Hand-over after the visit on the new surveillance drone.

The customer equips police, rescue and army patrols, and has its aircraft built under contract. It wants a folding quadcopter that one person carries in a backpack, unfolds by hand without tools and flies within a minute. Volume is 10,000 a year. It is a premium product: failures in the field matter more than the last saving, but cost will still be compared.

What they need:
- Take-off mass under 3 kg, with 340 g of accessories on the roof. Spread, with rotors turning, it stays within 900 x 900 mm.
- 0.58 h of hover per charge without accessories, at 270 W.
- An 18.5 V battery of no more than 160 Wh, the airline limit, changed with gloves on and no tools.
- A stabilised camera unit with standard-view, telephoto and thermal cameras. It must look straight down and straight up, and 60 degrees to either side.
- Obstacle sensing all round, above and below.
- Accessory sockets on the roof and both flanks, for USB-C plugs with the standard 12.35 x 6.5 mm overmould. Roof accessories fix with four M3 screws on 16 x 30 mm.
- IP55, and work in air up to 40 °C.
- Camera unit and battery stay on and working after 20 g knocks. A bad landing may put twice the take-off weight on one foot.

They buy camera modules, radio, cells and motor windings from approved suppliers, and we may choose among those.

On our side, it's the usual aircraft-electronics set-up: machining, sheet work, printing, composites, moulding, casting and board assembly, with outside firms for forgings, extrusions, rubber, springs, powder metal, cutting dies and coatings.

The designer's answer:

**Where the camera goes decides the body**

The camera must see straight up as well as straight down. Slung under the belly it never sees up, and the gimbal stack, about 90 mm from motor hood to the bottom of the head, would need much longer legs. So I put it ahead of the body, in a forked nose with up to 122 mm between the prongs. The yaw motor sits above the head and would block the upward view. I therefore let the roll axis run from +77.5 to -232.5 degrees between stops: turned half over, the yaw motor hangs below and the cameras look up past it.

The three gimbal motors drive directly. Geared servos would be smaller for their torque, but their play shows at telephoto. Direct drive needs balance, so a brass weight of 25 x 8 mm sits in the back of the head, and the pitch and yaw axes meet 8.5 mm below the roll axis. The motors then only accelerate: with an estimated roll inertia of 2.5e-4 kg m², the 0.04 N m peak gives 160 rad/s², and 300 degrees/s takes about 33 ms.

The gimbal hangs on four silicone dampers under a flat aluminium plate, screwed to the roof and the prong tips. At 20 g its turning part, about 0.2 kg, puts 39 N on the roll shaft 56 mm from the motor's mounting face. I set that motor's bearings 8.9 mm apart between centres, on a longer base than the other two have.

**Rotors and energy**

Five cells in series give 18.5 V. With 8.4 Ah that is 155 Wh, just under the limit. My design mass is 2.11 kg, or 2.45 kg with accessories.

Three-bladed rotors of 316 mm stand 350 mm apart lengthwise, which leaves 34 mm between discs. Larger rotors would fit in 900 mm and save power, but the blades and arms must stow beside a 350 mm body. Two blades of equal total area would be half as wide again, about 48 mm in plan instead of 32, and stow badly.

Ideal hover power at 2.11 kg is 5.2 N x 5.2 m/s x 4 = 108 W. Divided by 0.48 for rotor and motor losses, plus 40 W for boards and cameras, that is about 265 W. With accessories each rotor needs some 56 W at the shaft at roughly 4,100 rpm, or 0.13 N m; the motors are rated 0.15 and peak at 0.3. At my tally's 2.73 kg it is 0.145 N m, too near for an estimate: their heating at 40 °C must be worked out.

**Arms that fold, yet don't fold in flight**

Arms that unplug would pack smaller, but they bring twelve phase-wire contacts into the rain. I hinge them and lead the wires through the hollow pins, where folding only twists them. The front pins lean 13 degrees inward, so those arms swing 112 degrees back and down. The rear pins lean 6.5 degrees back, so those swing 93 degrees forward and up. Folded, front and rear motors end up nearly 80 mm apart in height and pass each other.

Thrust has no moment about a pin, but the motor's reaction does, up to 0.3 N m. I choose each rotor's hand so that this reaction presses the arm on its stop; only when a motor brakes does it pull the arm away. A face cam under a coil spring holds the arm on its dowel: 3.8 mm of compression at 28.6 N/mm gives 109 N. On the cam's 23-degree flank, at 5.5 mm mean radius and a friction of 0.15, it takes about 0.37 N m to leave the stop. That is easy by hand, but little to spare isn't enough where a folding arm drops the craft on people. Each hinge must also get a sprung latch that locks the open arm by itself and that a thumb frees, at some cost in mass. The model that follows has none of the changes I call for; latches, hinge pins and bushes, gimbal bearings and gasket hold up its release.

The bad landing sizes the pin. Twice 3 kg is 59 N at a foot 0.21 m out, so 12.4 N m. A 7.95 mm pin with a 5 mm bore has a section modulus of 41.6 mm³, hence 298 MPa. 7075-T6 yields near 500.

For the arms, carbon tubes would be stiffer, but each needs bonded ends, a separate leg and a lamp housing. At 40,000 arms a year I mould two glass-filled nylon halves, leg included, and weld them ultrasonically into a box 24 mm wide and 21.5 mm deep with 1.4 mm walls. At twice the hover thrust of a 3 kg craft, 14.7 N, the tip bends about 1 mm (I near 6,000 mm⁴, E 6 GPa).

**A metal core in a nylon skin**

A shell that carried the hinges itself would creep round the bushes. A die-cast A380 frame, 2 mm thick with a raised girder, joins all four hinges, the battery's studs and the boards. Casting suits the volume and gives the bosses almost free; hinge bores and dowel holes are drilled in a jig, because they lean. The shells round it are moulded in the same nylon as the arms, parted at their rims, with slides only for side openings. Parts that are flat, such as the gimbal's plate and the hub caps, are stamped. Gimbal bases, bells and shafts need concentric seats and are turned. Cams and bushes are sintered, since pressing forms their lobes.

**Battery below, heat above**

The pack forms the belly, 177.5 x 76 mm. A pack loaded inside the body would need a door and its seal. Mine hangs on four headed studs, slides 5 mm forward up ramps against a lip seal, is drawn home by magnets and is locked by a sprung catch that a gloved thumb pushes down. At 20 g the 0.7 kg pack pulls with about 140 N, or 70 N each if two studs take it all.

The two processors give off 24 W. Fins in the open would need no fan, but they fail when the craft stands still in the sun. A cast sink under a duct, with a waterproof 40 mm fan, takes air in behind the gimbal and blows it out of the roof. At an estimated 1.5 l/s the air warms by 24 / (1.2 x 1.5) = 13 K. Rain that enters the duct drains at its mouth.

Six fisheye cameras of 200 degrees, three up and three down, watch for obstacles.

**Building and mending it**

Bushes and dowels are pressed into the frame, then the floor pan and studs go on. Each finished arm enters from below and takes its cam, spring and circlip from above. Nose, boards, chin and cooler follow, then the cover with ten screws from below. The gimbal is built and balanced aside and goes on with four screws; hubs and blades come next, the battery last. Cables run inside the body and arms; the gimbal's 30-way harness hangs slack in its bay, so that the gimbal can float. A welded arm or pack is changed whole; I accept that for tightness and strength.

**Against the brief**

- Take-off mass: under 3 kg isn't shown yet. The design mass makes 2.45 kg, but my tally of pieces runs nearer 2.39 kg empty, still to be weighed; that would make 2.73 kg, and the latches and larger bearings come on top.
- Spread size: met, about 790 x 670 mm of the 900 x 900 allowed.
- 0.58 h at 270 W: missed in practice. 155.4 Wh / 270 W gives 0.576 h, and that only to an empty pack, with no landing reserve. At 2.39 kg the same sum gives about 310 W and 0.5 h. Even 160 Wh would last only 0.52 h, and the controller lands the craft with a tenth of the charge left, which on 155 Wh is after 0.45 h. Will the buyer take a shorter hover, or larger rotors and a bulkier bundle? Rotors of 430 mm, about the most that 900 mm allows, would draw (310 - 40) x 316 / 430 + 40 = about 240 W and last 0.65 h to an empty pack, or 0.58 h with that tenth kept; their own mass shortens this, and by how much must still be checked.
- 18.5 V and 160 Wh: met, 155 Wh. Change without tools: met; gloves to be tried.
- Folding by hand: met for the cam, whose 0.5 N m peak takes under 3 N at the motor; the latches' thumb force must be worked out. In the air within a minute: to be tested. The bundle is bulky, though: the front feet hang some 90 mm below the pack and it is about 190 mm deep. The backpack fit is to be tested.
- Camera angles: met straight up (roll 180 of 230 degrees) and straight down (pitch 90 of 140), missed to the sides. Yaw reaches 90 degrees, but in a level view at 60 a prong covers the standard or the telephoto lens, and the craft must turn instead. Will the buyer accept that, or a heavier, less steady plate hung from the roof alone, without prongs? Past 100 degrees of pitch the controller holds yaw within 10, as the head's corner could otherwise reach the roll arm. Steadiness at telephoto is to be tested.
- Obstacle view: to be tested for blind spots behind arms and rotors.
- Accessories: met for sockets and screws: 18 x 7.5 mm openings clear the 12.35 x 6.5 plugs, and four M3 inserts stand on 16 x 30. The flank bays have a socket but no mount.
- IP55: missed as drawn, and my main doubt. The pan yields between screws, so at waist and hinges the gasket only touches. It must get a soft lip like the battery seal's, tall enough, by trial, to stay pressed there; then the whole craft is to be tested. The floor drains and the boards are varnished.
- 40 °C: to be tested.
- 20 g: missed on paper at two gimbal bearings. The front roll bearing sees 39 N x 59 / 8.9 = 260 N; the yaw motor's lower one, with an estimated 0.17 kg hanging from it, sees 33 N x 49 / 4.9 = 330 N. Their static rating is about 220 N, so a knock may dent their races. Both motors need larger bearings, rated above these loads with a margin, in wider bases and stators. Only the dampers' silicone lips hold the gimbal on; their pull-out load must be worked out. The rest is to be tested, above all the unlined cable way through the roll arm.
- Landing on one foot: the pin's plain section holds, but its sharp corner at the flange needs a radius and a sum for the notch. The 7.5 mm long bush is missed on paper: 6 x 12,400 / (8 x 7.5²) = 165 MPa at its ends crushes sintered bronze, so it must be longer. The nylon root is to be tested. The rear arms' hold is missed on paper: on their leaning pins 59 N at the foot makes about 1.4 N m toward folding, more than the cam alone resists; the latches must bear that, in a test too.
- Cost: not costed. The bought cameras, processors and cells are likely the large item, not tooling spread over 10,000 a year; both need quotes.

design.py (build123d, millimetres) builds the pieces and their assembly, and ends with product, the parts list, where each made piece names the folder of its shop programs. Its other words: bodies: what moves as one, the first standing still; joins: how the copies of a body hold; joints: a tree, each at 0 in the pose drawn; stops: copies that meet at the end of a range; followers: pushed along until they touch; springs: their two ends; cables: drawn only; order: each copy with the way it comes from, and how far; show: about six seconds of the product at work; yearly: how many are made in a year; spec: the ratings, loads, sizes and flows of such a product; drives: what moves each axis; tools: tool points with their payload; balances: it walks, flies, swims or balances. Part 1 of 4:

FILE: design.py
"""Folding reconnaissance quadcopter. X points to the nose, Y to the left side, Z up."""

import functools
import math

from build123d import *


RIGHT, LEFT = -1, 1
SIDES = (RIGHT, LEFT)
WALL = 1.4  # mouldings
SHEET = 1.52  # aluminium strip
BOARD = 1.6
BOSS, PILOT, PASSAGE, WELL = 4.4, 1.7, 2.5, 4.8  # for 2.2 mm thread-forming screws

# Fuselage. Outlines are left halves from tail to nose: x, y and, where it differs, the corner's radius.
PAN_Z, SEAM_Z, SHOULDER_Z, GASKET, SQUEEZE = 83.5, 86, 75, 1.3, 0.2
RIM_Z = SEAM_Z + GASKET
WAIST_Y = 41
RIM_PLAN = [(-158, 32), (-133.5, 58.8), (-117, 58.8), (-84, WAIST_Y), (20, WAIST_Y), (42, 70), (92, 75), (121, 69)]
CREASE_Z, CREASE_PLAN = 97, [(-156.5, 31.5), (-133, 57.6), (-117.5, 57.6), (-84.5, 40.6), (21, 40.6), (44, 67.5), (88, 71), (105, 66)]
EAVES_Z, EAVES_PLAN = 112, [(-152, 30), (-132.8, 54.6), (-119, 54.6), (-86, 37), (24, 37), (44, 50), (64, 51), (76, 47)]
CROWN_Z, CROWN_PLAN = 123, [(-142, 24), (-128, 42), (-120, 42), (-90, 28), (26, 28), (44, 32), (62, 33), (73, 31)]
BAY_X, BAY_LEAN = 68, 1.2  # back wall of the gimbal bay
BAY_PLAN = [(BAY_X, 43.5), (96, 45), (103, 52), (112, 56), (123, 61), (140, 61)]
PAN_BAY_PLAN = [(BAY_X, 43.5), (96, 45), (102.5, 52), (114, 77), (140, 77)]
RAIL_SLOPE, RAIL_TIP_X, RAIL_TIP_Z = 5.5, 192, 107  # underside of the top frame
ROOF_Z, HOOD_Z = 121, 117
WELLS = [(x, side * y, z) for x, y, z in ((-148, 23, 96), (-104, 43, 96), (-50, 31.5, 96), (41, 49, 96), (62, 64.4, 88)) for side in SIDES]  # cover screws and their seats
STUDS = [(x, side * 22) for x in (-76, 36) for side in SIDES]
NOSE_SCREWS = [(62.3, side * 20) for side in SIDES]
CHIN_SCREWS = [(x, side * y) for x, y in ((73, 35), (114, 60.5)) for side in SIDES]
PRONG_SCREWS = [(109, 59.4), (112.3, 63.8)]
RAIL_SCREWS = [(60, 24), (183, 60.7)]
PORT, PORT_X, PORT_Z, TOP_PORT_X = (18, 7.5), 4, 93.7, 2  # attachment bays, on the axis of their USB-C sockets and clear of a 12.35 x 6.5 overmould; no mounts at the sides
TETHER_L, TETHER_D = 17, 2  # of the bay covers
BAY_INSERTS = [(TOP_PORT_X + x, side * 15) for x in (-8, 8) for side in SIDES]  # M3, for what the top bay carries
VENTS, VENT_PITCH, VENT_Z = 8, 6, 109
SHOULDER_VENT, HARNESS_Y, HARNESS_Z, HARNESS_D = (74.5, 81.2), 34.5, 91.2, 2.2
CHIN_Z, CHIN_SEAM_Z, DECK_Z = 32, 44, 49
CHIN_PLAN = [(56.5, 44), (96, 46), (107, 71), (129, 71), (131, 57.5), (118, 57.5), (101, 39), (94, 24)]
TOWER_PLAN = [(57.2, 39.8, 2), (100, 44.8, 1.5), (100, 41, 1.5), (BAY_X + 0.3, 37.2, 2)]
PRONG_PLAN = [(103.2, 52.2, 2.4), (112, 56, 6), (123, 61, 12), (150, 61, 60), (192, 56.5, 1.6), (192, 64.3, 1.6), (150, 68.7, 60), (124, 70, 30), (112, 70.3, 2)]
PRONG_KEEL = [(127.4, DECK_Z), (128, 66.5), (192, 87)]

# Six fisheye cameras: x, y, height of the seat's face, 1 looking up or -1 down, and the way the ears lie
FISHEYE_D, FISHEYE_EARS, FISHEYE_SEAT = 12, 10.5, 11
HOOD_CAMERA = (-33, 0, 127, 1, 0)
SHOULDER_CAMERAS = [(58, side * 54, 110.5, 1, 0) for side in SIDES]
CHIN_CAMERAS = [(84, side * 28, 31.5, -1, 90) for side in SIDES]
TAIL_CAMERA = (-145.5, 0, 83, -1, 90)
FISHEYES = [HOOD_CAMERA, *SHOULDER_CAMERAS, *CHIN_CAMERAS, TAIL_CAMERA]

# Core, boards and cooling
FRAME_T, FRAME_Y, FRAME_INSET, BOARD_Z, SINK_Z, DUCT_Z, DUCT_MOUTH_Z = 2, 71.9, 1.9, 90.4, 95.4, 103.4, 114.2
FRAME_Z = SEAM_Z + FRAME_T
FRAME_PLAN = [(-137.6, 30), (-140.3, 44.6), (-138.8, 49.6), (-132.4, 56.9, 4), (-117.5, 56.9, 4), (-84.5, WAIST_Y - FRAME_INSET, 8), (21, WAIST_Y - FRAME_INSET, 8), (43.2, 68, 4), (81, FRAME_Y), (97.4, FRAME_Y), (109, 69.2), (115.8, 66.6),
              (115.8, 60), (102, 53.7), (95, 46.9), (BAY_X - FRAME_INSET, 45.3, 4)]
GIRDER_FOOT, GIRDER_Z, GIRDER_ROOM, KEEL_Z = PAN_Z + WALL, BOARD_Z - 0.7, (-126, 27, 19), 78
GIRDER_PLAN = [(-137, 30), (-137.6, 46), (-118, 54), (-110, 50), (-116.4, 33), (-116.4, 26.8), (-48, 26.8, 8), (-34, 38.4), (22, 38.4, 12), (44, 66.4), (88, 70.8), (92, 68), (92, 47.9), (65.2, 46.1, 4.8), (65.2, 30), (59.8, 23.4)]
SOLE_PLAN = [(-135, 30), (-136, 46), (-117.6, 54), (-84.6, 38, 8), (21.4, 38, 8), (43.6, 66.6), (88, 70.6), (92, 68), (92, 48.2), (65, 46.4, 4.8), (65, 30), (58.6, 24)]
COAMING, COAMING_Z, TAIL_WALL_Z = [(-136, 0), (-136, 33.2), (-118, 34.6), (-84, 37.7), (-8, 37.7)], SINK_Z, 103  # a wall round the motor board, open toward the nose
KEELS = [((47, 48.6), (76, 50.6)), ((44, 56.6), (75, 58.6))]  # under each shoulder, to the hinge's boss
MOTOR_BOARD, MAIN_BOARD = (-134, -55.5, 32), (-44.5, 58, 36)  # x from, x to, half width
MOTOR_BOARD_SCREWS = [(x, side * 28) for x in (-122, -60) for side in SIDES]
MAIN_BOARD_SCREWS = [(x, side * 29.5) for x in (-38, 52) for side in SIDES]
SINK_SCREWS = [*MAIN_BOARD_SCREWS, *((-91, side * 35.8) for side in SIDES)]
SINK_X, SINK_Y, SINK_T, FINS, FIN_PITCH = (-95, 64.2), 25.5, 1.6, 9, 5
PROCESSOR_T, GAP_PAD = 2.4, 1.27  # the sink squeezes the pads by a fifth
FAN_X, FAN_SIDE, FAN_T, FAN_PITCH, FAN_BORE = -72, 40, 10, 32, 37.4
FAN_SCREWS = [(FAN_X + k * FAN_PITCH / 2, k * FAN_PITCH / 2) for k in SIDES]
FAN_SEAL_D, FAN_SEAL_T, MOUTH_SEAL_T, FOAM_SQUEEZE = 42, 2, 3.2, 0.3
MOUTH_SEAL_PLAN = [(-27.5, 93.6), (27.5, 93.6), (27.5, 116.4), (-27.5, 116.4)]  # across and up
MOUTH_PLAN = [(-23.6, SINK_Z + SINK_T), (23.6, SINK_Z + SINK_T), (23.6, 112.8), (-23.6, 112.8)]
MOUTH_LIP_X, MOUTH_LIP_Z = SINK_X[1] - 1.7, DUCT_MOUTH_Z + 2  # a lip on the duct's roof backs the seal above the inlets, where the cover presses it
RECEIVER_X, CONTACT_X, PROCESSORS_X = -113, -102, (-14, 26)
CONTACT_PLAN = [(CONTACT_X + x, y) for x, y in ((-7, -13), (7, -13), (7, 13), (-7, 13))]
SEAL_WINDOW = 2.6  # the pan's opening stands so far off the contact block

# Battery
BELLY_Z, BATTERY_SEAM_Z, BATTERY_TOP, BATTERY_SLIDE = 29, 79, 83.3, 5
BATTERY_PLAN = [(-122, 38, 17), (55.5, 38, 5)]
CELL, CELLS, CELL_X, CELL_FOAM = (130, 65, 8), 5, -18, 3
CELL_Z = BELLY_Z + WALL + CELL_FOAM  # the cells may swell by 4.4 before they reach the keyhole caps
GUARD_Z, GUARD_SCREWS = 73.4, [(-100, side * 22) for side in SIDES]  # protection board
STUD_D, STUD_HEAD, STUD_NECK, STUD_COLLAR, STUD_THREAD = 6.4, (-5.3, -3.5), 4, -1.1, 5
KEYHOLE_Z, KEYHOLE_PLAN = BATTERY_TOP - 2, [(-5, -4.7), (BATTERY_SLIDE + 4.5, -4.7), (BATTERY_SLIDE + 4.5, 4.7), (-5, 4.7)]
KEYHOLE_RAMP = (3, 0.7)  # length and rise: the stud's head draws the pack up against its seal
CATCH, CATCH_Z, CATCH_LIFT, CATCH_WING, CATCH_SPRING = (-128.3, -122.3, 3.1), 68, 2.4, (2.4, 5.2), (3.6, 0.4, 15, 20)  # x from, x to, half width; the spring's diameter, wire, fitted and free length
CATCH_X, CATCH_FLOOR, LUG_Z = (CATCH[0] + CATCH[1]) / 2, CATCH_Z - CATCH_LIFT, PAN_Z - 2
BUTTON_Y, BUTTON_Z, BUTTON_D = -14, GUARD_Z - 0.8, 6  # the pack's power button
BUMPER_X = -10
MAGNET, MAGNET_Y, MAGNET_Z = (20, 4), 20, 64  # two pairs draw the 7 N pack forward with 30 N

# Arms, about the motor's axis on the deck, X outward
ARM_Y, ARM_TOP, ARM_BOTTOM, ARM_SEAM, ROOT_R = 12, 7, -14.5, -4, 13
FRONT = dict(hinge=(85, 61, 69.5), length=195, heading=65, rise=3.3, cant=0, kink=10, pad=5.3, tip=22, leg=76.3, fold=112, way=1)
REAR = dict(hinge=(-128, 46, 79.3), length=185, heading=107, rise=1, cant=6.5, kink=0, pad=7.3, tip=28, leg=75.2, fold=93, way=-1)
CORNERS = [(FRONT, RIGHT), (FRONT, LEFT), (REAR, RIGHT), (REAR, LEFT)]
MOTOR_SCREWS = [(x, y) for x in (-6.5, 6.5) for y in (-6.5, 6.5)]
MOTOR_SCREW_Z, LIMITER_D = -6, 4  # the screws tighten on metal sleeves
LEAD_X, GROMMET_X, GROMMET_D = -13, -11.6, 4.6  # the phase wires' way through the deck and the motor's base
WELD_LIP, WELD_BITE, WELD_DEPTH, WELD_LEAN = 0.83, 0.2, 0.7, 7  # shear joint of the ultrasonic seam
ARM_RIBS = (-155, -115, -75)
ARM_PEGS = [(x, side * 7.6) for x in ARM_RIBS[::2] for side in SIDES]  # they locate the halves for welding
LAMP_W, LAMP_H, LENS_FACE = 14, 8.5, -0.05
FOOT = (9.8, 3.7, 9.4)  # its back and front from the arm's tip, and its half width
DRAIN_W, DRAIN_L = 2.4, 8  # a slot in each foot lets out the rain that comes in beside the phase wires

# Hinges, about the pad on the arm's root
PIN_D, PIN_BORE, PIN_TOP, PIN_PILOT = 7.95, 5, 28.9, 2
KEYWAY_W, KEYWAY_R, KEYWAY_Z = 2.381, 3, 11.6  # two keyways; their floor, and the centre of their round end
FLANGE_D, FLANGE_T, FLANGE_SCREW_R, PAD_T = 25, 3, 6.6, 3.2
BACKING_D, BACKING_T, BACKING_SLOT = 20, 1.9, 4.8
BUSH_D, BUSH_PRESS, BUSH_TOP, BUSH_FLAT, CAM_D, CAM_T, CAM_LIFT, CAM_PHASE = 11, 0.04, 9.5, 6, 14, 4, 1.5, 56
CAM_CROWN, CAM_FLANK = 30, 36  # degrees; cam and keys are packed with lithium grease, and an arm needs 0.4 N m to leave its stop and 0.5 N m to pass the crown
STOP_R, STOP_D, STOP_L, STOP_SEAT, STOP_DEPTH, NOTCH_R, NOTCH_W = 10.6, 3, 10, 2.98, 10.4, 10.3, 3.175
NOTCH_ANGLE = CAM_PHASE - math.degrees(math.asin((NOTCH_W - STOP_D) / 2 / STOP_R))
CAM_RISE = CAM_LIFT * (CAM_PHASE - CAM_CROWN) / CAM_FLANK
CAM_Z = BUSH_TOP + 1 + 2 * CAM_LIFT - CAM_RISE
SPRING_Z, SPRING_L, SPRING_FREE, SPRING_D, SPRING_WIRE = CAM_Z + CAM_T, 10, 13.8, 13, 1.7
CLIP_Z = SPRING_Z + SPRING_L + 0.5

# Rotors, about the motor's axis on the deck
CAN_D, CAN_Z, BELL_Z, BELL_TOP = 35, 4.2, 18, 21
TUBE_TOP, MOTOR_SEAT, BELL_SEAT, SHAFT_D, SHAFT_HEAD, SHAFT_END, SHAFT_TOP = 15.9, 8.99, 17.3, 4, 5, -3, 24.5
STATOR_Z, STATOR_SEAT, CAN_SEAT, CAN_SEAT_Z, LEAD_IN, STOCK = 7, 12.42, 33.56, 15.7, 0.3, 0.3  # turned true to the bores; the stock is cast on
HUB_Z, HUB_T, HUB_SCREW_R, PIVOT_R, PIVOT_D, EYE_D, EYE_T = 23.5, 2, 8, 17, 5, 10.4, 3.8
BLADE_Z = HUB_Z + HUB_T + EYE_T / 2
CAP_Z = HUB_Z + HUB_T + EYE_T + 0.55
BLADE_ANGLES = (0, 120, 240)
ROTOR_ANGLES = (111, 63, 86, 80)
# Blade stations: distance from the pivot, leading edge, trailing edge, pitch, thickness, thickness at the edges
BLADE = [(3, 3.8, -3.8, 0, 3.4, 2), (12, 3.8, -3.8, 2, 3.2, 1.8), (16, 4.6, -5.8, 10, 3.1, 1.2), (21, 7.4, -10.5, 19, 3, 0.9), (26, 11, -14.5, 23, 2.9, 0.8),
         (31, 13.6, -16.8, 24, 2.8, 0.8), (38, 13.4, -18.4, 23, 2.6, 0.8), (48, 12.8, -18.8, 21, 2.4, 0.8), (61, 11.9, -17.6, 18.5, 2.2, 0.8), (76, 10.7, -15.5, 16, 2, 0.8),
         (92, 9.3, -13.3, 13.5, 1.8, 0.8), (108, 7.8, -11.3, 11.5, 1.6, 0.8), (122, 6.3, -9.8, 10, 1.4, 0.8), (133, 4.6, -8.8, 9.5, 1.3, 0.8), (138, 2.8, -8.3, 9, 1.2, 0.8), (141, -0.5, -7.5, 9, 1.1, 0.8)]

# Gimbal. Yaw and pitch axes meet ROLL_DROP under the roll axis, so that the head balances the yaw motor above it.
GIMBAL, ROLL_DROP, ROLLED = (140, 0, 80.2), 8.5, 24
ROLL_RANGE, YAW_LIMIT, PITCH_LIMIT = (-232.5, 77.5), 92.5, 142.5  # from stop to stop; the controller keeps 2.5 degrees off them
DAMPER_L, DAMPER_HOLE, DAMPER_SLOT = 11, 4, 3
DAMPERS = [(x, side * y, side * mouth) for x, y, mouth in ((78.5, 35, 1), (161, 62, -1)) for side in SIDES]  # each slides into its two slots from this side
LINK_T, ROLL_ARM_X, YAW_ARM_Y, YAW_ARM_Z = 2.5, 45, 35, 42
DRIVE_L, DRIVE_D, DRIVE_PILOT, DRIVE_SCREW_R, DRIVE_TUBE, DRIVE_HOLE = 8.8, 24.4, 9, 8.7, 6.7, 11.6  # the three motors
ROLL_TAIL, TAIL_D, TAIL_RECESS = 4, 12.4, 1.5
DRIVE_ANGLES, YAW_CLOCK = (60, 180, 300), 150
MOUNT_ANGLES = (0, *DRIVE_ANGLES)  # the first hole is for the winding's leads
ROLL_ARM_Z = YAW_ARM_Z + LINK_T + DRIVE_L
TAB_X = GIMBAL[0] - ROLL_ARM_X - LINK_T - DRIVE_L  # face of the cradle that carries the roll motor
# End stops: a lug on the roll arm meets a post on the cradle, the yaw arm meets the hood's apron, two ears on the head meet a pin in the yaw arm
ROLL_STOP_R, ROLL_STOP_D, ROLL_STOP_L, PITCH_STOP_R, PITCH_STOP_D, PITCH_STOP_L, YAW_FLANK = 17.5, 4, 8, 15.4, 2, 5, 8.5
ROLL_STOP_ANGLE = 180 + sum(ROLL_RANGE) / 2
GIMBAL_BOARD_Y, GIMBAL_BOARD_Z = ROLL_STOP_R * math.sin(math.radians(ROLL_STOP_ANGLE)), GIMBAL[2] + ROLL_STOP_R * math.cos(math.radians(ROLL_STOP_ANGLE))  # the post is the nut of one of its screws
SPACER_L, LOCK_WASHER, COVER_TOP, COVER_GAP, GIMBAL_PLUG = 6, 0.3, 4.9, 1.8, (-11.5, 14)  # the plug's middle along the board's edge, and its width
GIMBAL_BOARD = [(-22, -21), (22, -21), (22, 20), (-22, 20)]
# Camera head: across, up and forward
HEAD_PLAN = [(-20.5, -17.5), (13, -29.5), (43.5, 12), (17, 27), (-27, 25, 14), (-33, 6, 14)]
COLLAR_GAP, COLLAR_END = 0.3, 0.7 - YAW_ARM_Y  # the gap round the pitch motor is packed with grease
TRIM, TRIM_D, TRIM_L = (6, 0), 25, 8  # it brings the head's centre of mass onto the pitch and yaw axes
HEAD_FACE, HEAD_BACK, HEAD_WALL, CARRIER_W = 32.5, -28, 1.2, 13.5
NARROW, TELE, THERMAL = (-17.5, 11), (19, 11), (5, -11)
WINDOWS = [(NARROW, 16), (TELE, 9), (THERMAL, 16)]
HEAD_SCREWS = [(-12, -8), (0, 17), (24, -3)]
CAMERA_SCREWS = [(NARROW, 0, 4.4), (TELE, 5.2, -5.2), (THERMAL, 7.7, -7.7)]  # two each, on opposite sides of the lens


# Shapes that many pieces use

def tan(angle):
    return math.tan(math.radians(angle))


def polar(r, angle):
    return r * math.cos(math.radians(angle)), r * math.sin(math.radians(angle))


def both(half):
    """A whole outline, anticlockwise, from its left half."""
    return [(x, -y, *r) for x, y, *r in half] + list(reversed(half))


def oblong(x0, x1, y, centre=0):
    return [(x0, centre - y), (x1, centre - y), (x1, centre + y), (x0, centre + y)]


def ring(plan, z=0, r=3, inset=0, plane=Plane.XY):
    """The outline at height z, drawn in by inset, with round corners."""
    given = [Vector(p[0], p[1]) for p in plan]
    count = len(given)
    ways = [(given[(k + 1) % count] - given[k]).normalized() for k in range(count)]
    inward = [Vector(-w.Y, w.X) for w in ways]
    corners = [given[k] + (inward[k - 1] + inward[k]) * (inset / (1 + ways[k - 1].dot(ways[k]))) + Vector(0, 0, z) for k in range(count)]
    arcs = []
    for k, corner in enumerate(corners):
        turn = math.atan2(ways[k - 1].cross(ways[k]).Z, ways[k - 1].dot(ways[k]))
        radius = max((plan[k][2] if len(plan[k]) > 2 else r) - math.copysign(1, turn) * inset, 0.4)
        room = 0.48 * min((corner - corners[k - 1]).length, (corner - corners[(k + 1) % count]).length)
        reach = min(radius * math.tan(abs(turn) / 2), room)
        crown = corner + (ways[k] - ways[k - 1]).normalized() * reach * math.tan(abs(turn) / 4)
        arcs.append([plane.from_local_coords(p) for p in (corner - ways[k - 1] * reach, crown, corner + ways[k] * reach)])
    return Wire([edge for k in range(count) for edge in (Edge.make_three_point_arc(*arcs[k]), Edge.make_line(arcs[k][2], arcs[(k + 1) % count][0]))])


def hull(rows, wall=0, r=3, plane=Plane.XY, ruled=True):
    """A body through rows of (z, outline, inset, lift). With a wall it is the room inside, each row shifted by lift x wall."""
    return Solid.make_loft([ring(plan, z + lift * wall, r, inset + wall, plane) for z, plan, inset, lift in rows], ruled)


def slab(plan, z0, z1, r=1, draft=0, inset=0, plane=Plane.XY):
    """The outline raised from z0 to z1, narrowing by its draft."""
    if not draft:
        return Solid.extrude(Face(ring(plan, z0, r, inset, plane)), plane.z_dir * (z1 - z0))
    return Solid.make_loft([ring(plan, z0, r, inset, plane), ring(plan, z1, r, inset + abs(z1 - z0) * tan(draft), plane)], True)


def across(profile, half=100):
    """A side view in X and Z, drawn out to both sides."""
    return Solid.extrude(Face(Wire.make_polygon([(x, -half, z) for x, z in profile])), (0, 2 * half, 0))


def post(at, root, tip, d, draft=0.7):
    """An upright boss, or the core of a hole: d at its tip, growing toward its root."""
    plane = Plane((*at[:2], root), x_dir=(1, 0, 0), z_dir=(0, 0, tip - root))
    if not draft:
        return Solid.make_cylinder(d / 2, abs(tip - root), plane)
    return Solid.make_cone(d / 2 + abs(tip - root) * tan(draft), d / 2, abs(tip - root), plane)


def bore(d, z0, z1, at=(0, 0)):
    return post(at, z0, z1, d, 0)


def turned(profile):
    """A body of revolution about Z from its half section in radius and height."""
    return Solid.revolve(Face(Wire.make_polygon([(r, 0, z) for r, z in profile])), 360, Axis.Z)


def tube(outside, inside, z0, z1):
    return turned([(inside / 2, z0), (outside / 2, z0), (outside / 2, z1), (inside / 2, z1)])


def around(shape, angles):
    return [shape.rotate(Axis.Z, angle) for angle in angles]


def rib(x0, x1, y, root, tip, thick=1, draft=0.7):
    """An upright rib along X, as thick as given at its tip."""
    grow = abs(tip - root) * tan(draft)
    return Solid.make_loft([Wire.make_polygon([(*p, z) for p in oblong(x0 - more, x1 + more, thick / 2 + more, y)]) for z, more in ((root, grow), (tip, 0))], True)


def cross_rib(x, y0, y1, root, tip, thick=1, draft=0.7):
    return rib(y0, y1, -x, root, tip, thick, draft).rotate(Axis.Z, 90)


def rib_between(start, end, root, tip, thick, draft):
    run = Vector(end) - Vector(start)
    return rib(0, run.length, 0, root, tip, thick, draft).rotate(Axis.Z, math.degrees(math.atan2(run.Y, run.X))).translate(start)


def lead_ins(d, *ends):
    """Chamfers at the mouths of a bore; each end is its height, and 1 if the bore goes up from it or -1 if down."""
    return [turned([(0, z - way), (d / 2 + LEAD_IN + 1, z - way), (d / 2 - 0.2, z + way * (LEAD_IN + 0.2)), (0, z + way * (LEAD_IN + 0.2))]) for z, way in ends]


def within(skin, shapes):
    return [solid for shape in shapes for solid in (shape & skin).solids()]


# Where things stand

def rail_z(x):
    return RAIL_TIP_Z + (RAIL_TIP_X - x) * tan(RAIL_SLOPE)


def rail_run(x):
    """The distance along the sloping top frame from its tip to x."""
    return (x - RAIL_TIP_X) / math.cos(math.radians(RAIL_SLOPE))


RAIL_PLACE = Location((RAIL_TIP_X, 0, RAIL_TIP_Z), (0, RAIL_SLOPE, 0))
CRADLE_PLACE = RAIL_PLACE * Pos(0, 0, -DAMPER_L - SHEET)
ROLL_PLACE = Location(GIMBAL, (ROLLED, 0, 0)) * Pos(0, 0, -ROLL_DROP)
HEAD_PLACE = ROLL_PLACE * Plane.YZ.location
DRIVE_PLACES = [Location((TAB_X, 0, GIMBAL[2]), (0, 90, 0)), ROLL_PLACE * Location((0, 0, ROLL_ARM_Z), (180, 0, YAW_CLOCK)), ROLL_PLACE * Location((0, DRIVE_L - YAW_ARM_Y, 0), (90, 0, 0))]


def pad_place(arm):
    """The hinge in the arm's own frame."""
    return Location((-arm["length"], 0, arm["pad"]), (0, -arm["kink"], 0))


def arm_place(arm, side):
    x, y, z = arm["hinge"]
    return Pos(x, side * y, z) * Rot(0, 0, side * arm["heading"]) * Rot(0, -arm["rise"], 0) * Rot(-side * arm["cant"], 0, 0) * Pos(arm["length"], 0, -arm["pad"])


def hinge_place(arm, side):
    return arm_place(arm, side) * pad_place(arm)


def stop_places(arm, side):
    """The dowels that end the fold: one serves both ends of a front arm."""
    angles = sorted({CAM_PHASE, arm["fold"] - CAM_PHASE}, reverse=True)
    return [hinge_place(arm, side) * Pos(*polar(STOP_R, 180 + side * arm["way"] * angle)) for angle in angles]


def bush_place(arm, side):
    """Of the two ways round that the lobes allow, the one whose flat looks down."""
    places = [hinge_place(arm, side) * Rot(0, 0, side * arm["way"] * CAM_PHASE + half) for half in (0, 180)]
    return min(places, key=lambda place: (place * Pos(0, 1, 0)).position.Z)


def fisheye_place(camera):
    x, y, z, looks, turn = camera
    return Pos(x, y, z) * Rot(0, 0, turn) * Rot(0 if looks > 0 else 180, 0, 0)


def fisheye_seat(camera, depth):
    """Pod, room, two bosses and the holes for one fisheye camera."""
    place, ears = fisheye_place(camera), [(side * FISHEYE_EARS, 0) for side in SIDES]
    pod = place * turned([(0, -depth), (9.4 + 0.12 * depth, -depth), (9.4, -0.9), (8.5, 0), (0, 0)])
    room = place * post((0, 0), -depth - 1, -WALL, 15.6, 5)
    bosses = [place * post(ear, 8, -FISHEYE_SEAT, BOSS - 0.2, 0.6) for ear in ears]
    holes = [place * bore(FISHEYE_D + 0.3, -3, 3), *(place * bore(PILOT, -FISHEYE_SEAT - 1, -FISHEYE_SEAT + 5.8, ear) for ear in ears)]
    return pod, room, bosses, holes


# Fuselage

def bay(plan, root, tip, wall):
    """The room that the gimbal has between the shoulders."""
    return slab(both(plan), root, tip, r=2, draft=-BAY_LEAN, inset=-wall)


@functools.cache
def cover_skin(wall=0):
    rows = [(RIM_Z, RIM_PLAN, 0, -0.3), (CREASE_Z, CREASE_PLAN, 0, -0.5), (EAVES_Z, EAVES_PLAN, 0, -0.6), (CROWN_Z, CROWN_PLAN, 0, -0.5)]
    knee = RAIL_TIP_X - (ROOF_Z - RAIL_TIP_Z) / tan(RAIL_SLOPE)
    roof = [(-165, 111.5), (-125, 115.8), (-58, HOOD_Z), (-16, HOOD_Z), (-11, ROOF_Z), (knee, ROOF_Z), (130, rail_z(130))]
    skin = hull([(z, both(plan), inset, lift) for z, plan, inset, lift in rows], wall, r=6)
    return skin.cut(across([*((x, z - wall) for x, z in roof), (130, 130), (-165, 130)]), bay(BAY_PLAN, SEAM_Z, 125, wall))


def side_port(side, reach=44):
    """The opening of a side bay, in front of its USB-C socket, and the hole for its cover's tether."""
    plane = Plane((PORT_X, 0, PORT_Z), x_dir=(1, 0, 0), z_dir=(0, side, 0))
    return [slab(oblong(-PORT[0] / 2, PORT[0] / 2, PORT[1] / 2), 38.5, reach, r=2, plane=plane), plane * bore(TETHER_D, 38.5, reach, (-TETHER_L, 0))]


def front_vents(reach=BAY_X + 2):
    """The air inlets, two scuppers that drain the duct's floor, and the notch for the gimbal's harness."""
    slots = [slab(oblong(y - 2, y + 2, 6, VENT_Z), 65.3, reach, r=1.2, plane=Plane.YZ) for y in ((k - (VENTS - 1) / 2) * VENT_PITCH for k in range(VENTS))]
    scuppers = [slab(oblong(y - 3.5, y + 3.5, 1.3, SINK_Z + SINK_T + 1.1), 65.3, reach, r=0.8, plane=Plane.YZ) for y in (-20, 20)]
    return [*slots, *scuppers, Pos(0, HARNESS_Y) * slab([(-5, RIM_Z - 1), (5, RIM_Z - 1), (3.2, HARNESS_Z + 1.6), (-3.2, HARNESS_Z + 1.6)], 65.3, reach, r=0.6, plane=Plane.YZ)]


def make_top_cover(drilled=True):
    seats, clip = [fisheye_seat(camera, 10) for camera in SHOULDER_CAMERAS], cover_skin(WALL / 2)
    with BuildPart() as cover:
        add(cover_skin())
        add([seat[0] for seat in seats])
        add([cover_skin(WALL), *(seat[1] for seat in seats)], mode=Mode.SUBTRACT)
        add(within(cover_skin(0.3), [post(camera, camera[2] + 7, camera[2] - WALL, 17.6, 14) for camera in SHOULDER_CAMERAS]))
        add([post(camera, camera[2] + 8, camera[2], 14.4, 14) for camera in SHOULDER_CAMERAS], mode=Mode.SUBTRACT)
        add(within(clip, [boss for seat in seats for boss in seat[2]]))
        add(within(clip, [post(at, 122, at[2] + WALL, BOSS - 0.2, 0.55) for at in WELLS]))
        add(within(clip, [post((RAIL_SCREWS[0][0] - 0.3, side * RAIL_SCREWS[0][1]), 122, 114.5, BOSS) for side in SIDES]))
        add(within(clip, [cross_rib(x, -45, 45, 122, tip, 0.9) for x, tip in ((-96, 112.6), (24, 114.6))]))  # roof ribs
        land = DUCT_Z + FAN_T + FAN_SEAL_T * (1 - FOAM_SQUEEZE)
        add(within(clip, [post((FAN_X, 0), 118, land, FAN_SIDE + 0.6, 3).cut(post((FAN_X, 0), land - 0.1, 118.1, FAN_BORE, 3))]))  # it presses the fan's seal
        add([post(at, ROOF_Z - 0.7, ROOF_Z - 5.8, 6.8, 1) for at in BAY_INSERTS])
        add([bore(4, ROOF_Z - 4.8, ROOF_Z + 1, at) for at in BAY_INSERTS], mode=Mode.SUBTRACT)
        add([hole for seat in seats for hole in seat[3]], mode=Mode.SUBTRACT)
        add([bore(PILOT, at[2], at[2] + (10.4 if at[2] > FRAME_Z else 7.4), at) for at in WELLS], mode=Mode.SUBTRACT)
        add([slab(oblong(FAN_X + x - 1.4, FAN_X + x + 1.4, math.sqrt(18 ** 2 - (abs(x) + 1.4) ** 2)), 113, 122, r=1.2) for x in range(-15, 16, 5)], mode=Mode.SUBTRACT)  # air outlets
        add(slab(oblong(HOOD_CAMERA[0] - 13.4, HOOD_CAMERA[0] + 13.4, 8.4), 115, 122), mode=Mode.SUBTRACT)
        add([slab(oblong(TOP_PORT_X - PORT[0] / 2, TOP_PORT_X + PORT[0] / 2, PORT[1] / 2), 115, 122, r=2), bore(TETHER_D, 115, 122, (TOP_PORT_X + TETHER_L, 0))], mode=Mode.SUBTRACT)
        add([*side_port(RIGHT), *side_port(LEFT), *front_vents()], mode=Mode.SUBTRACT)
        if drilled:
            add([RAIL_PLACE * bore(PILOT, 1, -7, (rail_run(RAIL_SCREWS[0][0]), side * RAIL_SCREWS[0][1])) for side in SIDES], mode=Mode.SUBTRACT)
    return cover.part


def rim_band(outside, inside, z0, z1, draft=0):
    """A band along the fuselage's seam, between two depths under the skin."""
    def plan(inset, lean):
        return slab(both(RIM_PLAN), z0, z1, r=6, draft=lean, inset=inset).cut(slab(both(BAY_PLAN), z0, z1, r=2, draft=-lean, inset=-inset))

    return plan(outside, draft).cut(plan(inside, -draft))


def make_gasket():  # its foot hooks behind the pan's rim and under the core frame, whose edge backs it
    low, x = SEAM_Z - SQUEEZE, BAY_X - WALL / 2
    with BuildPart() as gasket:
        add(rim_band(0.05, FRAME_INSET - 0.05, low, RIM_Z + SQUEEZE, 6))
        add(rim_band(WALL + 0.05, 2.6, GIRDER_FOOT + 0.1, SEAM_Z) & across([(-170, 80), (100, 80), (100, 90), (-170, 90)]))
        add(Solid.make_loft([Wire.make_polygon([(*p, z) for p in oblong(x - thick, x + thick, half, HARNESS_Y)]) for z, thick, half in ((SEAM_Z, 0.6, 5.3), (HARNESS_Z + 1.8, 0.55, 3.3))], True))
        add(rib(x - 2, x + 2, HARNESS_Y, HARNESS_Z + 3, HARNESS_Z - HARNESS_D / 2, HARNESS_D - 0.4, 1), mode=Mode.SUBTRACT)  # the gimbal's harness is gripped in this saddle
    return gasket.part


@functools.cache
def pan_skin(wall=0):
    plan = both(RIM_PLAN)
    skin = hull([(SHOULDER_Z, plan, 1.8, 1), (SHOULDER_Z + 3.5, plan, 0.25, 0.4), (SEAM_Z, plan, 0, 0.3)], wall, r=6)
    under = slab(both([(-170, 90), (34, 90), (34, WAIST_Y + 0.5), (130, WAIST_Y + 0.5)]), PAN_Z + wall, 70, r=2, draft=-1.5, inset=-wall)
    return skin.cut(under, bay(PAN_BAY_PLAN, SEAM_Z + 0.5, 70, wall))


def hinge_boss(arm, side, more=0):
    """The core frame's boss round one hinge, before its ends are cut square to the pin."""
    centre = (hinge_place(arm, side) * Pos(0, 0, BUSH_TOP if arm is FRONT else 7)).position
    spots = [((centre.X, centre.Y), 20.4 if arm is FRONT else 19), *((tuple((place * Pos(0, 0, 6.5)).position)[:2], STOP_D + 3.8) for place in stop_places(arm, side))]
    low, high = arm["hinge"][2] - 2, FRAME_Z - 0.3 if arm is FRONT else 92
    widest = (SEAM_Z - low) * tan(2)
    bosses = [Pos(*at) * turned([(0, low), (d / 2 + more, low), (d / 2 + more + widest, SEAM_Z + 0.4), (d / 2 + more + widest - 0.3, high), (0, high)]) for at, d in spots]
    return bosses[0].fuse(*bosses[1:])


def flange_room(arm, side):
    """The dish in the floor pan in which a hinge pin's flange turns."""
    return hinge_place(arm, side) * post((0, 0), 0, FLANGE_T + 0.3, FLANGE_D + 0.6, 20)


def shoulder_vent(side, reach=78):
    return slab(oblong(SHOULDER_VENT[0] - 6.5, SHOULDER_VENT[0] + 6.5, 1.4, -side * SHOULDER_VENT[1]), 70.4, reach, r=1.3, plane=Plane((0, 0, 0), x_dir=(1, 0, 0), z_dir=(0, side, 0)))


def make_floor_pan():
    pod, room, bosses, holes = fisheye_seat(TAIL_CAMERA, 1.6)
    floor = PAN_Z + WALL / 2
    with BuildPart() as pan:
        add([pan_skin(), pod])
        add([pan_skin(WALL), room], mode=Mode.SUBTRACT)
        add([post(at, floor if at[0] < 0 else SHOULDER_Z + WALL / 2, at[2] + WALL + 1.2, WELL + 2.4) for at in WELLS])
        add([post(at, at[2] + WALL + 1.3, at[2] + WALL, BOSS, 14) for at in WELLS], mode=Mode.SUBTRACT)  # the cover's bosses find these cups
        add([post(at, floor, SEAM_Z, 9.4, 3) for at in STUDS])
        add([post(at, floor, SEAM_Z, 6, 3) for at in NOSE_SCREWS])
        add([rib(-112, 20, side * (GIRDER_ROOM[2] - 1.2), floor, SEAM_Z, 1.4) for side in SIDES])  # they lead the melt along the waist
        add([rib_between((x0, side * y0), (x1, side * y1), floor, FRAME_Z, 0.9, 1) for x0, y0, x1, y1 in ((-154.9, 6, -154.9, 17), (-151.5, 34.4, -142.4, 44.4)) for side in SIDES])  # they back the gasket at the tail
        add(slab(oblong(CATCH[0] - 3.4, CATCH[0] - 0.2, 5), floor, LUG_Z, r=0.6, draft=1))  # the battery's catch springs up in front of this lug
        add([boss.split(Plane.XY.offset(floor)) for boss in bosses])
        add(holes, mode=Mode.SUBTRACT)
        add([post(at, SHOULDER_Z - 1, at[2], WELL) for at in WELLS], mode=Mode.SUBTRACT)
        add([bore(PASSAGE, PAN_Z - 1, 100, at) for at in (*WELLS, *NOSE_SCREWS)], mode=Mode.SUBTRACT)
        add([hole for at in STUDS for hole in (bore(6.8, PAN_Z - 1, PAN_Z + 1.2, at), bore(3.4, PAN_Z, SEAM_Z + 1, at))], mode=Mode.SUBTRACT)
        add(slab(CONTACT_PLAN, PAN_Z - 1, SEAM_Z, inset=-SEAL_WINDOW), mode=Mode.SUBTRACT)
        add(slab(oblong(59.5, 65, 8), PAN_Z - 1, SEAM_Z, r=2), mode=Mode.SUBTRACT)  # cables to the chin
        add([shoulder_vent(side) for side in SIDES], mode=Mode.SUBTRACT)
        for arm, side in CORNERS:
            add([hinge_boss(arm, side, 0.3), flange_room(arm, side)], mode=Mode.SUBTRACT)
    return pan.part


def make_core_frame(drilled=True):
    windows = [oblong(-88, -66, 17), oblong(-61, -31, 17), oblong(-26, -3, 17), oblong(2, 24, 17)]
    with BuildPart() as frame:
        add(slab(both(FRAME_PLAN), SEAM_Z, FRAME_Z, r=2, draft=3))
        add([slab(window, FRAME_Z + 0.2, SEAM_Z - 0.2, r=4, draft=4) for window in windows], mode=Mode.SUBTRACT)
        add(slab(CONTACT_PLAN, FRAME_Z + 0.2, SEAM_Z - 0.2, draft=4, inset=-0.7), mode=Mode.SUBTRACT)  # its edge backs the contact seal
        add(slab(oblong(60.6, 70, 10), FRAME_Z + 0.2, SEAM_Z - 0.2, r=2, draft=4), mode=Mode.SUBTRACT)
        # Girder and sole bring the arms' thrust and a landing's shock to the battery's studs
        add(slab(both(GIRDER_PLAN), FRAME_Z - 0.5, GIRDER_Z, draft=4).cut(slab(oblong(*GIRDER_ROOM), BOARD_Z, SEAM_Z, r=6, draft=4)))
        sole = slab(both(SOLE_PLAN), SEAM_Z, GIRDER_FOOT, draft=4).cut(slab(oblong(*GIRDER_ROOM), GIRDER_FOOT - 1, FRAME_Z, r=6, draft=4))
        add(sole.cut(*(post(at, GIRDER_FOOT - 1, FRAME_Z, d, 4) for places, d in ((STUDS, 9.8), (NOSE_SCREWS, 6.4)) for at in places)))
        for side in SIDES:
            line = [(x, side * y) for x, y in COAMING]
            ramp = across([(-140, SEAM_Z), (line[-1][0], SEAM_Z), (line[-1][0], GIRDER_Z - 0.2), (-28, COAMING_Z), (-97, COAMING_Z), (-122, TAIL_WALL_Z), (-140, TAIL_WALL_Z)])
            add(within(ramp, [rib_between(a, b, FRAME_Z - 0.5, TAIL_WALL_Z + 1, 1.7, 1.2) for a, b in zip(line, line[1:])]))
            add(within(ramp, [post(at, FRAME_Z - 0.5, TAIL_WALL_Z + 1, 1.9, 1.2) for at in line[1:-1]]))
            buttress = Plane.YZ.offset(-140) * Solid.extrude(Face(Wire.make_polygon([(side * y, z) for y, z in ((30, SEAM_Z), (47, SEAM_Z), (47, FRAME_Z), (34, TAIL_WALL_Z - 2), (30, TAIL_WALL_Z - 2))])), (0, 0, 8))
            add(rib_between(line[1], (-138.2, side * 44), FRAME_Z - 0.5, TAIL_WALL_Z, 2, 1.2) & buttress)
            add([rib_between((x0, side * y0), (x1, side * y1), SEAM_Z + 0.5, KEEL_Z, 3, 3) for (x0, y0), (x1, y1) in KEELS])
        add([post(at, BOARD_Z + 6, KEEL_Z - 1, WELL + 3.2, 1.2) for at in WELLS[2:]], mode=Mode.SUBTRACT)
        add([post(at, FRAME_Z - 0.5, BOARD_Z, 5.4, 4) for at in (*MOTOR_BOARD_SCREWS, *MAIN_BOARD_SCREWS)])
        add([post(at, FRAME_Z - 0.5, SINK_Z, 5.4, 2) for at in SINK_SCREWS[4:]])
        add([post(at, SEAM_Z, BOARD_Z - 0.6, 6.2, 4) for at in STUDS])
        for arm, side in CORNERS:
            place, boss = hinge_place(arm, side), hinge_boss(arm, side)
            add(boss & place * bore(60, FLANGE_T + 0.3, 30 if arm is FRONT else BUSH_TOP))
            add(post(tuple((place * Pos(0, 0, BUSH_TOP + 2.5)).position), BOARD_Z, arm["hinge"][2] + 6.5, 15.6, 6).cut(place * bore(60, BUSH_TOP, -20)), mode=Mode.SUBTRACT)
            add(boss & bush_place(arm, side) * Solid.make_box(30, 10, 1.9, Plane((-15, BUSH_FLAT + 0.08, BUSH_TOP - 1))))  # it clocks the bush
            add(post(tuple((place * Pos(0, 0, 6)).position), 93, 68, 7, 2), mode=Mode.SUBTRACT)
            if drilled:
                add([place * bore(BUSH_D, 0, BUSH_TOP + 0.5), *(stop * turned([(0, 0), (STOP_SEAT / 2, 0), (STOP_SEAT / 2, STOP_DEPTH), (0, STOP_DEPTH + 0.3 * STOP_SEAT)]) for stop in stop_places(arm, side))], mode=Mode.SUBTRACT)
        if drilled:
            add([bore(2.5, GIRDER_FOOT - 1, SINK_Z + 1, at) for at in (*MOTOR_BOARD_SCREWS, *SINK_SCREWS, *NOSE_SCREWS)], mode=Mode.SUBTRACT)
            add([bore(PASSAGE, SEAM_Z - 1, BOARD_Z, (x, side * y)) for x, y in PRONG_SCREWS for side in SIDES], mode=Mode.SUBTRACT)
            add([bore(3, SEAM_Z - 1, BOARD_Z + 1, at) for at in STUDS], mode=Mode.SUBTRACT)
    return frame.part


def make_nose():
    deck = [(CHIN_SEAM_Z, both(CHIN_PLAN), 0, -0.5), (DECK_Z - 1, both(CHIN_PLAN), 0.1, -0.8), (DECK_Z, both(CHIN_PLAN), 0.6, -1)]
    with BuildPart() as nose:
        add([hull(deck), slab(both(TOWER_PLAN), DECK_Z - 0.5, PAN_Z, draft=0.8)])
        add([hull(deck, WALL), slab(oblong(57.2, BAY_X + 0.3, 39.6), DECK_Z - 2, PAN_Z - WALL, r=2, draft=0.8, inset=WALL)], mode=Mode.SUBTRACT)
        add([post(at, DECK_Z - 0.5, CHIN_SEAM_Z - 3, BOSS) for at in CHIN_SCREWS])
        add([post(at, PAN_Z - 0.5, PAN_Z - 7, BOSS - 0.2) for at in NOSE_SCREWS])
        spigots = within(slab(PRONG_PLAN, DECK_Z - 2, DECK_Z + 3, draft=3, inset=WALL - 0.3), [cross_rib(x, 50, 75, DECK_Z - 0.5, DECK_Z + 2.8, 1, 2) for x in (118, 125.4)])  # they fill the prong's pocket
        add([*spigots, *(spigot.mirror(Plane.XZ) for spigot in spigots)])
        add([bore(PILOT, CHIN_SEAM_Z - 4, DECK_Z - 1.1, at) for at in CHIN_SCREWS], mode=Mode.SUBTRACT)
        add([bore(PILOT, PAN_Z + 1, PAN_Z - 8, at) for at in NOSE_SCREWS], mode=Mode.SUBTRACT)
        add(slab(oblong(59.8, 65, 8), PAN_Z - 3, PAN_Z + 1, r=2), mode=Mode.SUBTRACT)
    return nose.part


def make_chin():
    plan = both(CHIN_PLAN)
    rows = [(CHIN_Z, plan, 2.2, 1), (CHIN_Z + 2.5, plan, 0.4, 0.5), (CHIN_SEAM_Z, plan, 0, 0.5)]
    seats = [fisheye_seat(camera, 1.6) for camera in CHIN_CAMERAS]
    floor, seat_z = CHIN_Z + WALL / 2, CHIN_SEAM_Z - 3
    with BuildPart() as chin:
        add([hull(rows, r=4), *(seat[0] & slab(oblong(60, 92.5, 41.5), 20, 40) for seat in seats)])
        add([post((104, side * 49), CHIN_Z + 0.5, CHIN_Z - 6.5, 2.4, 8) for side in SIDES])  # pegs that guard the lenses
        add([hull(rows, WALL, r=4), *(seat[1] for seat in seats)], mode=Mode.SUBTRACT)
        add([boss.split(Plane.XY.offset(floor)) for seat in seats for boss in seat[2]])
        add([post(at, floor, seat_z, WELL + 2.4) for at in CHIN_SCREWS])
        add([hole for seat in seats for hole in seat[3]], mode=Mode.SUBTRACT)
        add([hole for at in CHIN_SCREWS for hole in (post(at, CHIN_Z - 2, seat_z - WALL, WELL), bore(PASSAGE, CHIN_Z, seat_z + 1, at))], mode=Mode.SUBTRACT)
    return chin.part

def make_left_prong(drilled=True):
    def plan(wall):
        return slab(PRONG_PLAN, DECK_Z - 2, 112, draft=0.6, inset=wall - 0.3)

    top = [(190, rail_z(190)), (175.6, rail_z(175.6)), (174, 92), (122, SEAM_Z), (100, SEAM_Z)]
    post_screw = (rail_run(RAIL_SCREWS[1][0]), RAIL_SCREWS[1][1])
    with BuildPart() as prong:
        add(plan(0) & across([(100, DECK_Z), *PRONG_KEEL, *top]))
        pockets = [[(100, 40), (126.3, 40), (125.6, SEAM_Z - 4.5), (100, SEAM_Z - 4.5)],
                   [(127.9, 60), (191.3, 75), (190.5, 87), (188.7, rail_z(188.7) - WALL), (176.9, rail_z(176.9) - WALL), (175.2, 90.7), (128.3, 85.3)]]
        add(within(plan(WALL), [across(pocket) for pocket in pockets]), mode=Mode.SUBTRACT)
        add(within(plan(WALL / 2), [cross_rib(RAIL_SCREWS[1][0] - 0.2, 55, 66, 107, 102.5, 4.2)]))
        add([post(at, SEAM_Z + 1, SEAM_Z - 5, PILOT - 0.05, 0.5) for at in PRONG_SCREWS], mode=Mode.SUBTRACT)
        if drilled:
            add(RAIL_PLACE * bore(PILOT, 1, -7, post_screw), mode=Mode.SUBTRACT)
    return prong.part


def make_right_prong(drilled=True):
    return mirror(make_left_prong(drilled), Plane.XZ)


def make_camera_hood():
    x, _, top = HOOD_CAMERA[:3]
    rows = [(HOOD_Z, oblong(x - 16.5, x + 15.5, 11.5), 0, -0.5), (top - 2.5, oblong(x - 14.6, x + 14.9, 10.8), 0, -0.6), (top, oblong(x - 12.6, x + 14, 9.6), 0, -1)]
    _, _, bosses, holes = fisheye_seat(HOOD_CAMERA, 2)
    with BuildPart() as hood:
        add(hull(rows, r=6))
        add(hull(rows, WALL, r=6), mode=Mode.SUBTRACT)
        add([boss.split(Plane.XY.offset(top - 0.6), keep=Keep.BOTTOM) for boss in bosses])
        add(holes, mode=Mode.SUBTRACT)
    return hood.part


BAY_TAB = [(-PORT[0] / 2 - 5.5, 1.5), (-PORT[0] / 2 - 2, 0)]  # its underside stands off the skin for a fingernail


def make_bay_cover():
    opening, (tip, root) = oblong(-PORT[0] / 2, PORT[0] / 2, PORT[1] / 2), BAY_TAB
    with BuildPart() as cover:
        add(slab(opening, 0, 1.2, r=2, draft=20, inset=-2))
        add(hull([(-2.6, opening, 0.15, 0), (-1.9, opening, -0.45, 0), (-WALL - 0.1, opening, -0.1, 0), (0, opening, -0.1, 0)], r=2))  # a barb sloped both ways
        add(slab(opening, -2.7, 0, r=2, draft=1, inset=1.1), mode=Mode.SUBTRACT)
        add(across([tip, root, (root[0] + 1, 0.2), (root[0] + 1, 1.1), (root[0], 1.1), (tip[0], tip[1] + 1.1)], 3))
        add(slab(oblong(PORT[0] / 2 + 1, TETHER_L + 2, 1.8), 0, 0.8, r=1.6))
        add(Pos(TETHER_L, 0) * turned([(0, 0), (TETHER_D / 2 + 0.05, 0), (TETHER_D / 2 + 0.05, -WALL - 0.1), (1.5, -WALL - 0.1), (0.6, -2.6), (0, -2.6)]))
    return cover.part


# Cooling

def sink_tab(x, y, root, half):
    """The outline of an ear from the side of sink or duct to one screw."""
    ends = sorted(math.copysign(v, y) for v in (root, abs(y) + half))
    return [(x - half, ends[0]), (x + half, ends[0]), (x + half, ends[1]), (x - half, ends[1])]


def make_heat_sink(drilled=True):
    top, room = SINK_Z + SINK_T, oblong(SINK_X[0] + 0.3, 80, SINK_Y - 0.3)
    with BuildPart() as sink:
        add(slab(both([(SINK_X[0], SINK_Y, 3), (SINK_X[1], SINK_Y, 0.6)]), SINK_Z, top, draft=4))
        steps = across([(-60, 90), (70, 90), (70, DUCT_MOUTH_Z - 1.6), (33.4, DUCT_MOUTH_Z - 1.6), (17.2, DUCT_Z - 1.6), (-60, DUCT_Z - 1.6)])
        add(within(steps, [rib(-50, 60, (k - (FINS - 1) / 2) * FIN_PITCH, top - 0.5, 114, 1.1, 1.5) for k in range(FINS)]))
        kerb = slab(room, top - 0.5, top + 2, r=3, draft=3, inset=DUCT_T + 0.2).cut(slab(room, top + 2.1, top - 0.6, r=3, draft=3, inset=DUCT_T + 1.4))
        add(kerb & across([(-100, 90), (SINK_X[1] - 0.5, 90), (SINK_X[1] - 1.2, 100), (-100, 100)]))  # the duct is bedded in sealant against it, and rain runs out at the front
        add([slab(sink_tab(x, y, SINK_Y - 3.4, 3.4), SINK_Z, top, r=3.2, draft=4) for x, y in SINK_SCREWS])
        add([post(at, SINK_Z, BOARD_Z + BOARD, 5.6, 4) for at in MAIN_BOARD_SCREWS])
        if drilled:
            add([bore(2.9, BOARD_Z, top + 1, at) for at in SINK_SCREWS], mode=Mode.SUBTRACT)
    return sink.part


def duct_skin(wall=0):
    mouth = [(70, DUCT_MOUTH_Z - wall)] if wall else [(70, MOUTH_LIP_Z), (MOUTH_LIP_X + 0.1, MOUTH_LIP_Z), (MOUTH_LIP_X, DUCT_MOUTH_Z)]
    roof = across([(-140, 90), (70, 90), *mouth, (32.5 + wall / 3, DUCT_MOUTH_Z - wall), (16 + wall / 3, DUCT_Z - wall), (-140, DUCT_Z - wall)])
    return slab(oblong(SINK_X[0] + 0.3, 80, SINK_Y - 0.3), SINK_Z + SINK_T - wall / 10, MOUTH_LIP_Z + 1, r=3, draft=1, inset=wall) & roof


DUCT_T, SHELF_PLAN = 1.2, oblong(RECEIVER_X - 15, SINK_X[0] + 2, 15)
MOUTH_PLACE = Location((SINK_X[1], 0, SINK_Z), (0, -BAY_LEAN, 0)) * Pos(0, 0, -SINK_Z) * Plane.YZ.location  # parallel to the wall that squeezes its seal


def make_air_duct():
    foot = SINK_Z + SINK_T
    with BuildPart() as duct:
        add(duct_skin())
        add(slab(SHELF_PLAN, DUCT_Z - DUCT_T, DUCT_Z, r=3, draft=2))  # shelf for the satellite receiver
        add([slab(sink_tab(x, y, SINK_Y - 3, 3.2), foot, foot + DUCT_T, r=2, draft=2) for x, y in SINK_SCREWS])
        add(duct_skin(DUCT_T), mode=Mode.SUBTRACT)
        add(MOUTH_PLACE * slab(MOUTH_SEAL_PLAN, 0, 20), mode=Mode.SUBTRACT)
        add([bore(FAN_BORE, DUCT_Z - 2, DUCT_Z + 1, (FAN_X, 0)), *(bore(4.4, DUCT_Z - 2, DUCT_Z + 1, at) for at in FAN_SCREWS)], mode=Mode.SUBTRACT)
        add([bore(2.9, foot - 1, foot + 2, at) for at in SINK_SCREWS], mode=Mode.SUBTRACT)
    return duct.part


def make_fan_seal():
    with BuildPart() as seal:
        with BuildSketch():
            Circle(FAN_SEAL_D / 2)
            Circle(FAN_BORE / 2, mode=Mode.SUBTRACT)
        extrude(amount=FAN_SEAL_T)
    return seal.part


def make_duct_seal():
    with BuildPart() as seal:
        add(slab(MOUTH_SEAL_PLAN, 0, MOUTH_SEAL_T))
        add(slab(MOUTH_PLAN, 0, MOUTH_SEAL_T), mode=Mode.SUBTRACT)
    return seal.part


# Battery

@functools.cache
def battery_skin(wall=0):
    plan = both(BATTERY_PLAN)
    rows = [(BELLY_Z, plan, 8, 1), (33, plan, 3.4, 0.5), (45, plan, 0.6, 0.1), (BATTERY_SEAM_Z, plan, 0, 0.5)]
    return hull(rows, wall).cut(across([(-70, BELLY_Z + wall), (-130, 40.3 + wall), (-130, 20), (-64, 20), (-64, BELLY_Z - 1.13 + wall)]))


def catch_shape(z0, z1, draft, inset):
    """The catch's body and its two wings, in plan."""
    return [slab(oblong(*CATCH), z0, z1, r=0.6, draft=draft, inset=inset), slab(oblong(CATCH[1] - CATCH_WING[0], CATCH[1], CATCH_WING[1]), z0, z1, r=0.6, draft=draft, inset=inset)]


def catch_room(reach=10):
    """The channel on the pack's tail in which the catch slides, open behind."""
    mouth = slab(oblong(CATCH[0] - reach, CATCH_X, CATCH[2]), CATCH_FLOOR, BATTERY_SEAM_Z, r=0.6, draft=-0.6, inset=-0.12)
    return mouth.fuse(*catch_shape(CATCH_FLOOR, BATTERY_SEAM_Z, -0.6, -0.12))


def button_hole(reach=4):
    return Plane.YZ * bore(BUTTON_D, BATTERY_PLAN[0][0] + WALL + 0.4, BATTERY_PLAN[0][0] - reach, (BUTTON_Y, BUTTON_Z))


CATCH_GUIDE = both([(CATCH[0] - 0.6, CATCH[2] + 1.7), (CATCH[1] - CATCH_WING[0] - 1.8, CATCH[2] + 1.7), (CATCH[1] - CATCH_WING[0] - 1.7, CATCH_WING[1] + 1.7), (BATTERY_PLAN[0][0] + 1.2, CATCH_WING[1] + 1.7)])
CELL_BACK = CELL_X - CELL[0] / 2 - CELL_FOAM


def make_battery_case():
    clip = battery_skin(WALL / 2)
    with BuildPart() as case:
        add([battery_skin(), slab(CATCH_GUIDE, BATTERY_SEAM_Z, CATCH_FLOOR - WALL, r=0.6, draft=0.6)])
        add([battery_skin(WALL), catch_room(), button_hole()], mode=Mode.SUBTRACT)
        add(post((CATCH_X, 0), CATCH_FLOOR - 0.5, CATCH_FLOOR + 1.8, 2.4, 2))  # seat of the catch's spring
        add(within(clip, [cross_rib(x, *sorted((side * (CELL[1] / 2 + 0.6), side * 39)), BELLY_Z, 76, 0.9, 0.5) for x in (-60, -17, 26) for side in SIDES]))
        add(within(clip, [cross_rib(CELL_BACK - 0.6, *sorted((side * 23, side * 39)), BELLY_Z, 69, 1, 0.5) for side in SIDES]))  # the cells' back stop
    return case.part


def make_battery_lid():
    plan = both(BATTERY_PLAN)
    rows = [(BATTERY_SEAM_Z, plan, 0, -0.5), (BATTERY_TOP - 0.8, plan, 0.1, -0.8), (BATTERY_TOP, plan, 0.6, -1)]
    under, (run, rise) = BATTERY_TOP - WALL / 2, KEYHOLE_RAMP
    with BuildPart() as lid:
        add([hull(rows), slab(CATCH_GUIDE, BATTERY_SEAM_Z, BATTERY_SEAM_Z + 1.6, r=0.6, draft=2)])  # its ears keep the catch in
        add([hull(rows, WALL), slab(oblong(CATCH[0] - 2, CATCH[1], CATCH[2]), BATTERY_SEAM_Z - 1, BATTERY_TOP, r=0.4, inset=-0.15)], mode=Mode.SUBTRACT)
        add(slab(plan, BATTERY_SEAM_Z, BATTERY_SEAM_Z - 0.4, draft=30, inset=0.47).cut(slab(plan, BATTERY_SEAM_Z, BATTERY_SEAM_Z - 0.4, draft=-30, inset=1)))  # energy director
        add([cross_rib(x, *sorted((side * 33, side * 36.35)), under, BATTERY_SEAM_Z - 2, 1) for x in (-95, -40, 5, 45) for side in SIDES])  # tongues
        add([rib(x0, x1, 0, under, BATTERY_SEAM_Z - 2, 1) for x0, x1 in ((-120.35, -117.5), (51, 53.85))])
        add([Pos(*at) * slab(KEYHOLE_PLAN, under, KEYHOLE_Z, r=4, draft=5) for at in STUDS])
        add([post(at, under, GUARD_Z + BOARD, BOSS) for at in GUARD_SCREWS])
        for x, y in STUDS:  # keyholes
            ramp = across([(x + BATTERY_SLIDE - 1.4 - run, KEYHOLE_Z), (x + BATTERY_SLIDE, KEYHOLE_Z), (x + BATTERY_SLIDE, KEYHOLE_Z + rise), (x + BATTERY_SLIDE - 1.4, KEYHOLE_Z + rise)], STUD_D / 2 + 0.15).translate((0, y, 0))
            add([ramp, bore(STUD_D + 0.6, 78, 85, (x + BATTERY_SLIDE, y)), slab(oblong(x - STUD_NECK / 2, x + BATTERY_SLIDE, STUD_NECK / 2 + 0.25, y), 78, 85, r=STUD_NECK / 2)], mode=Mode.SUBTRACT)
        add([bore(PILOT, GUARD_Z, BATTERY_TOP - 1.1, at) for at in GUARD_SCREWS], mode=Mode.SUBTRACT)
        add(slab(CONTACT_PLAN, 80, 85, inset=-0.2), mode=Mode.SUBTRACT)
    return lid.part


def make_battery_catch():  # the pan's lug presses it down as the pack is offered up; a thumb on its ledge lets the pack go
    top, (d, _, fitted, _) = PAN_Z - 0.3, CATCH_SPRING
    body, wings = catch_shape(CATCH_Z, top, 0.5, 0)
    with BuildPart() as catch:
        add([body, wings.split(Plane.XY.offset(BATTERY_SEAM_Z), keep=Keep.BOTTOM)])
        add(slab(both([(CATCH[0] - 8, 7, 2), (CATCH[0] - 1.4, 7), (CATCH[0] - 1.3, CATCH[2] - 0.3, 0.4), (CATCH[0] + 0.8, CATCH[2] - 0.3, 0.4)]), CATCH_Z, CATCH_Z + 2, r=0.8, draft=2))
        add(across([(CATCH[1] - 1.2, top + 0.1), (CATCH[1], top - 1.1), (CATCH[1], top + 0.1)]), mode=Mode.SUBTRACT)
        add(post((CATCH_X, 0), CATCH_Z - 1, CATCH_FLOOR + fitted, d + 0.2, 0.5), mode=Mode.SUBTRACT)
    return catch.part


def make_catch_spring():
    d, wire, fitted, _ = CATCH_SPRING
    with BuildPart() as spring:
        add(tube(d, d - 2 * wire, 0, fitted))
    return spring.part


def make_power_button():  # a sealed plug whose diaphragm carries the plunger; z = 0 is the case's skin
    r, inside = BUTTON_D / 2 + 0.15, -WALL - 0.05
    with BuildPart() as button:
        add(turned([(0, -3.5), (0.8, -3.5), (0.8, 0.3), (2, 0.3), (2, -2.3), (r - 0.3, -2.3), (r + 0.5, inside), (r, inside), (r, 0), (r + 1.2, 0), (r + 1, 0.7), (r - 0.8, 1.1), (0, 1.3)]))
    return button.part


def make_keyhole_cap():  # keeps rain out of the pack and leads the stud's head to its keyhole
    with BuildPart() as cap:
        add(slab(KEYHOLE_PLAN, 0, -3.5, r=4, draft=1.5, inset=0.2))
        add(slab(KEYHOLE_PLAN, 0.1, -2.5, r=4, draft=1.5, inset=1.2), mode=Mode.SUBTRACT)
    return cap.part
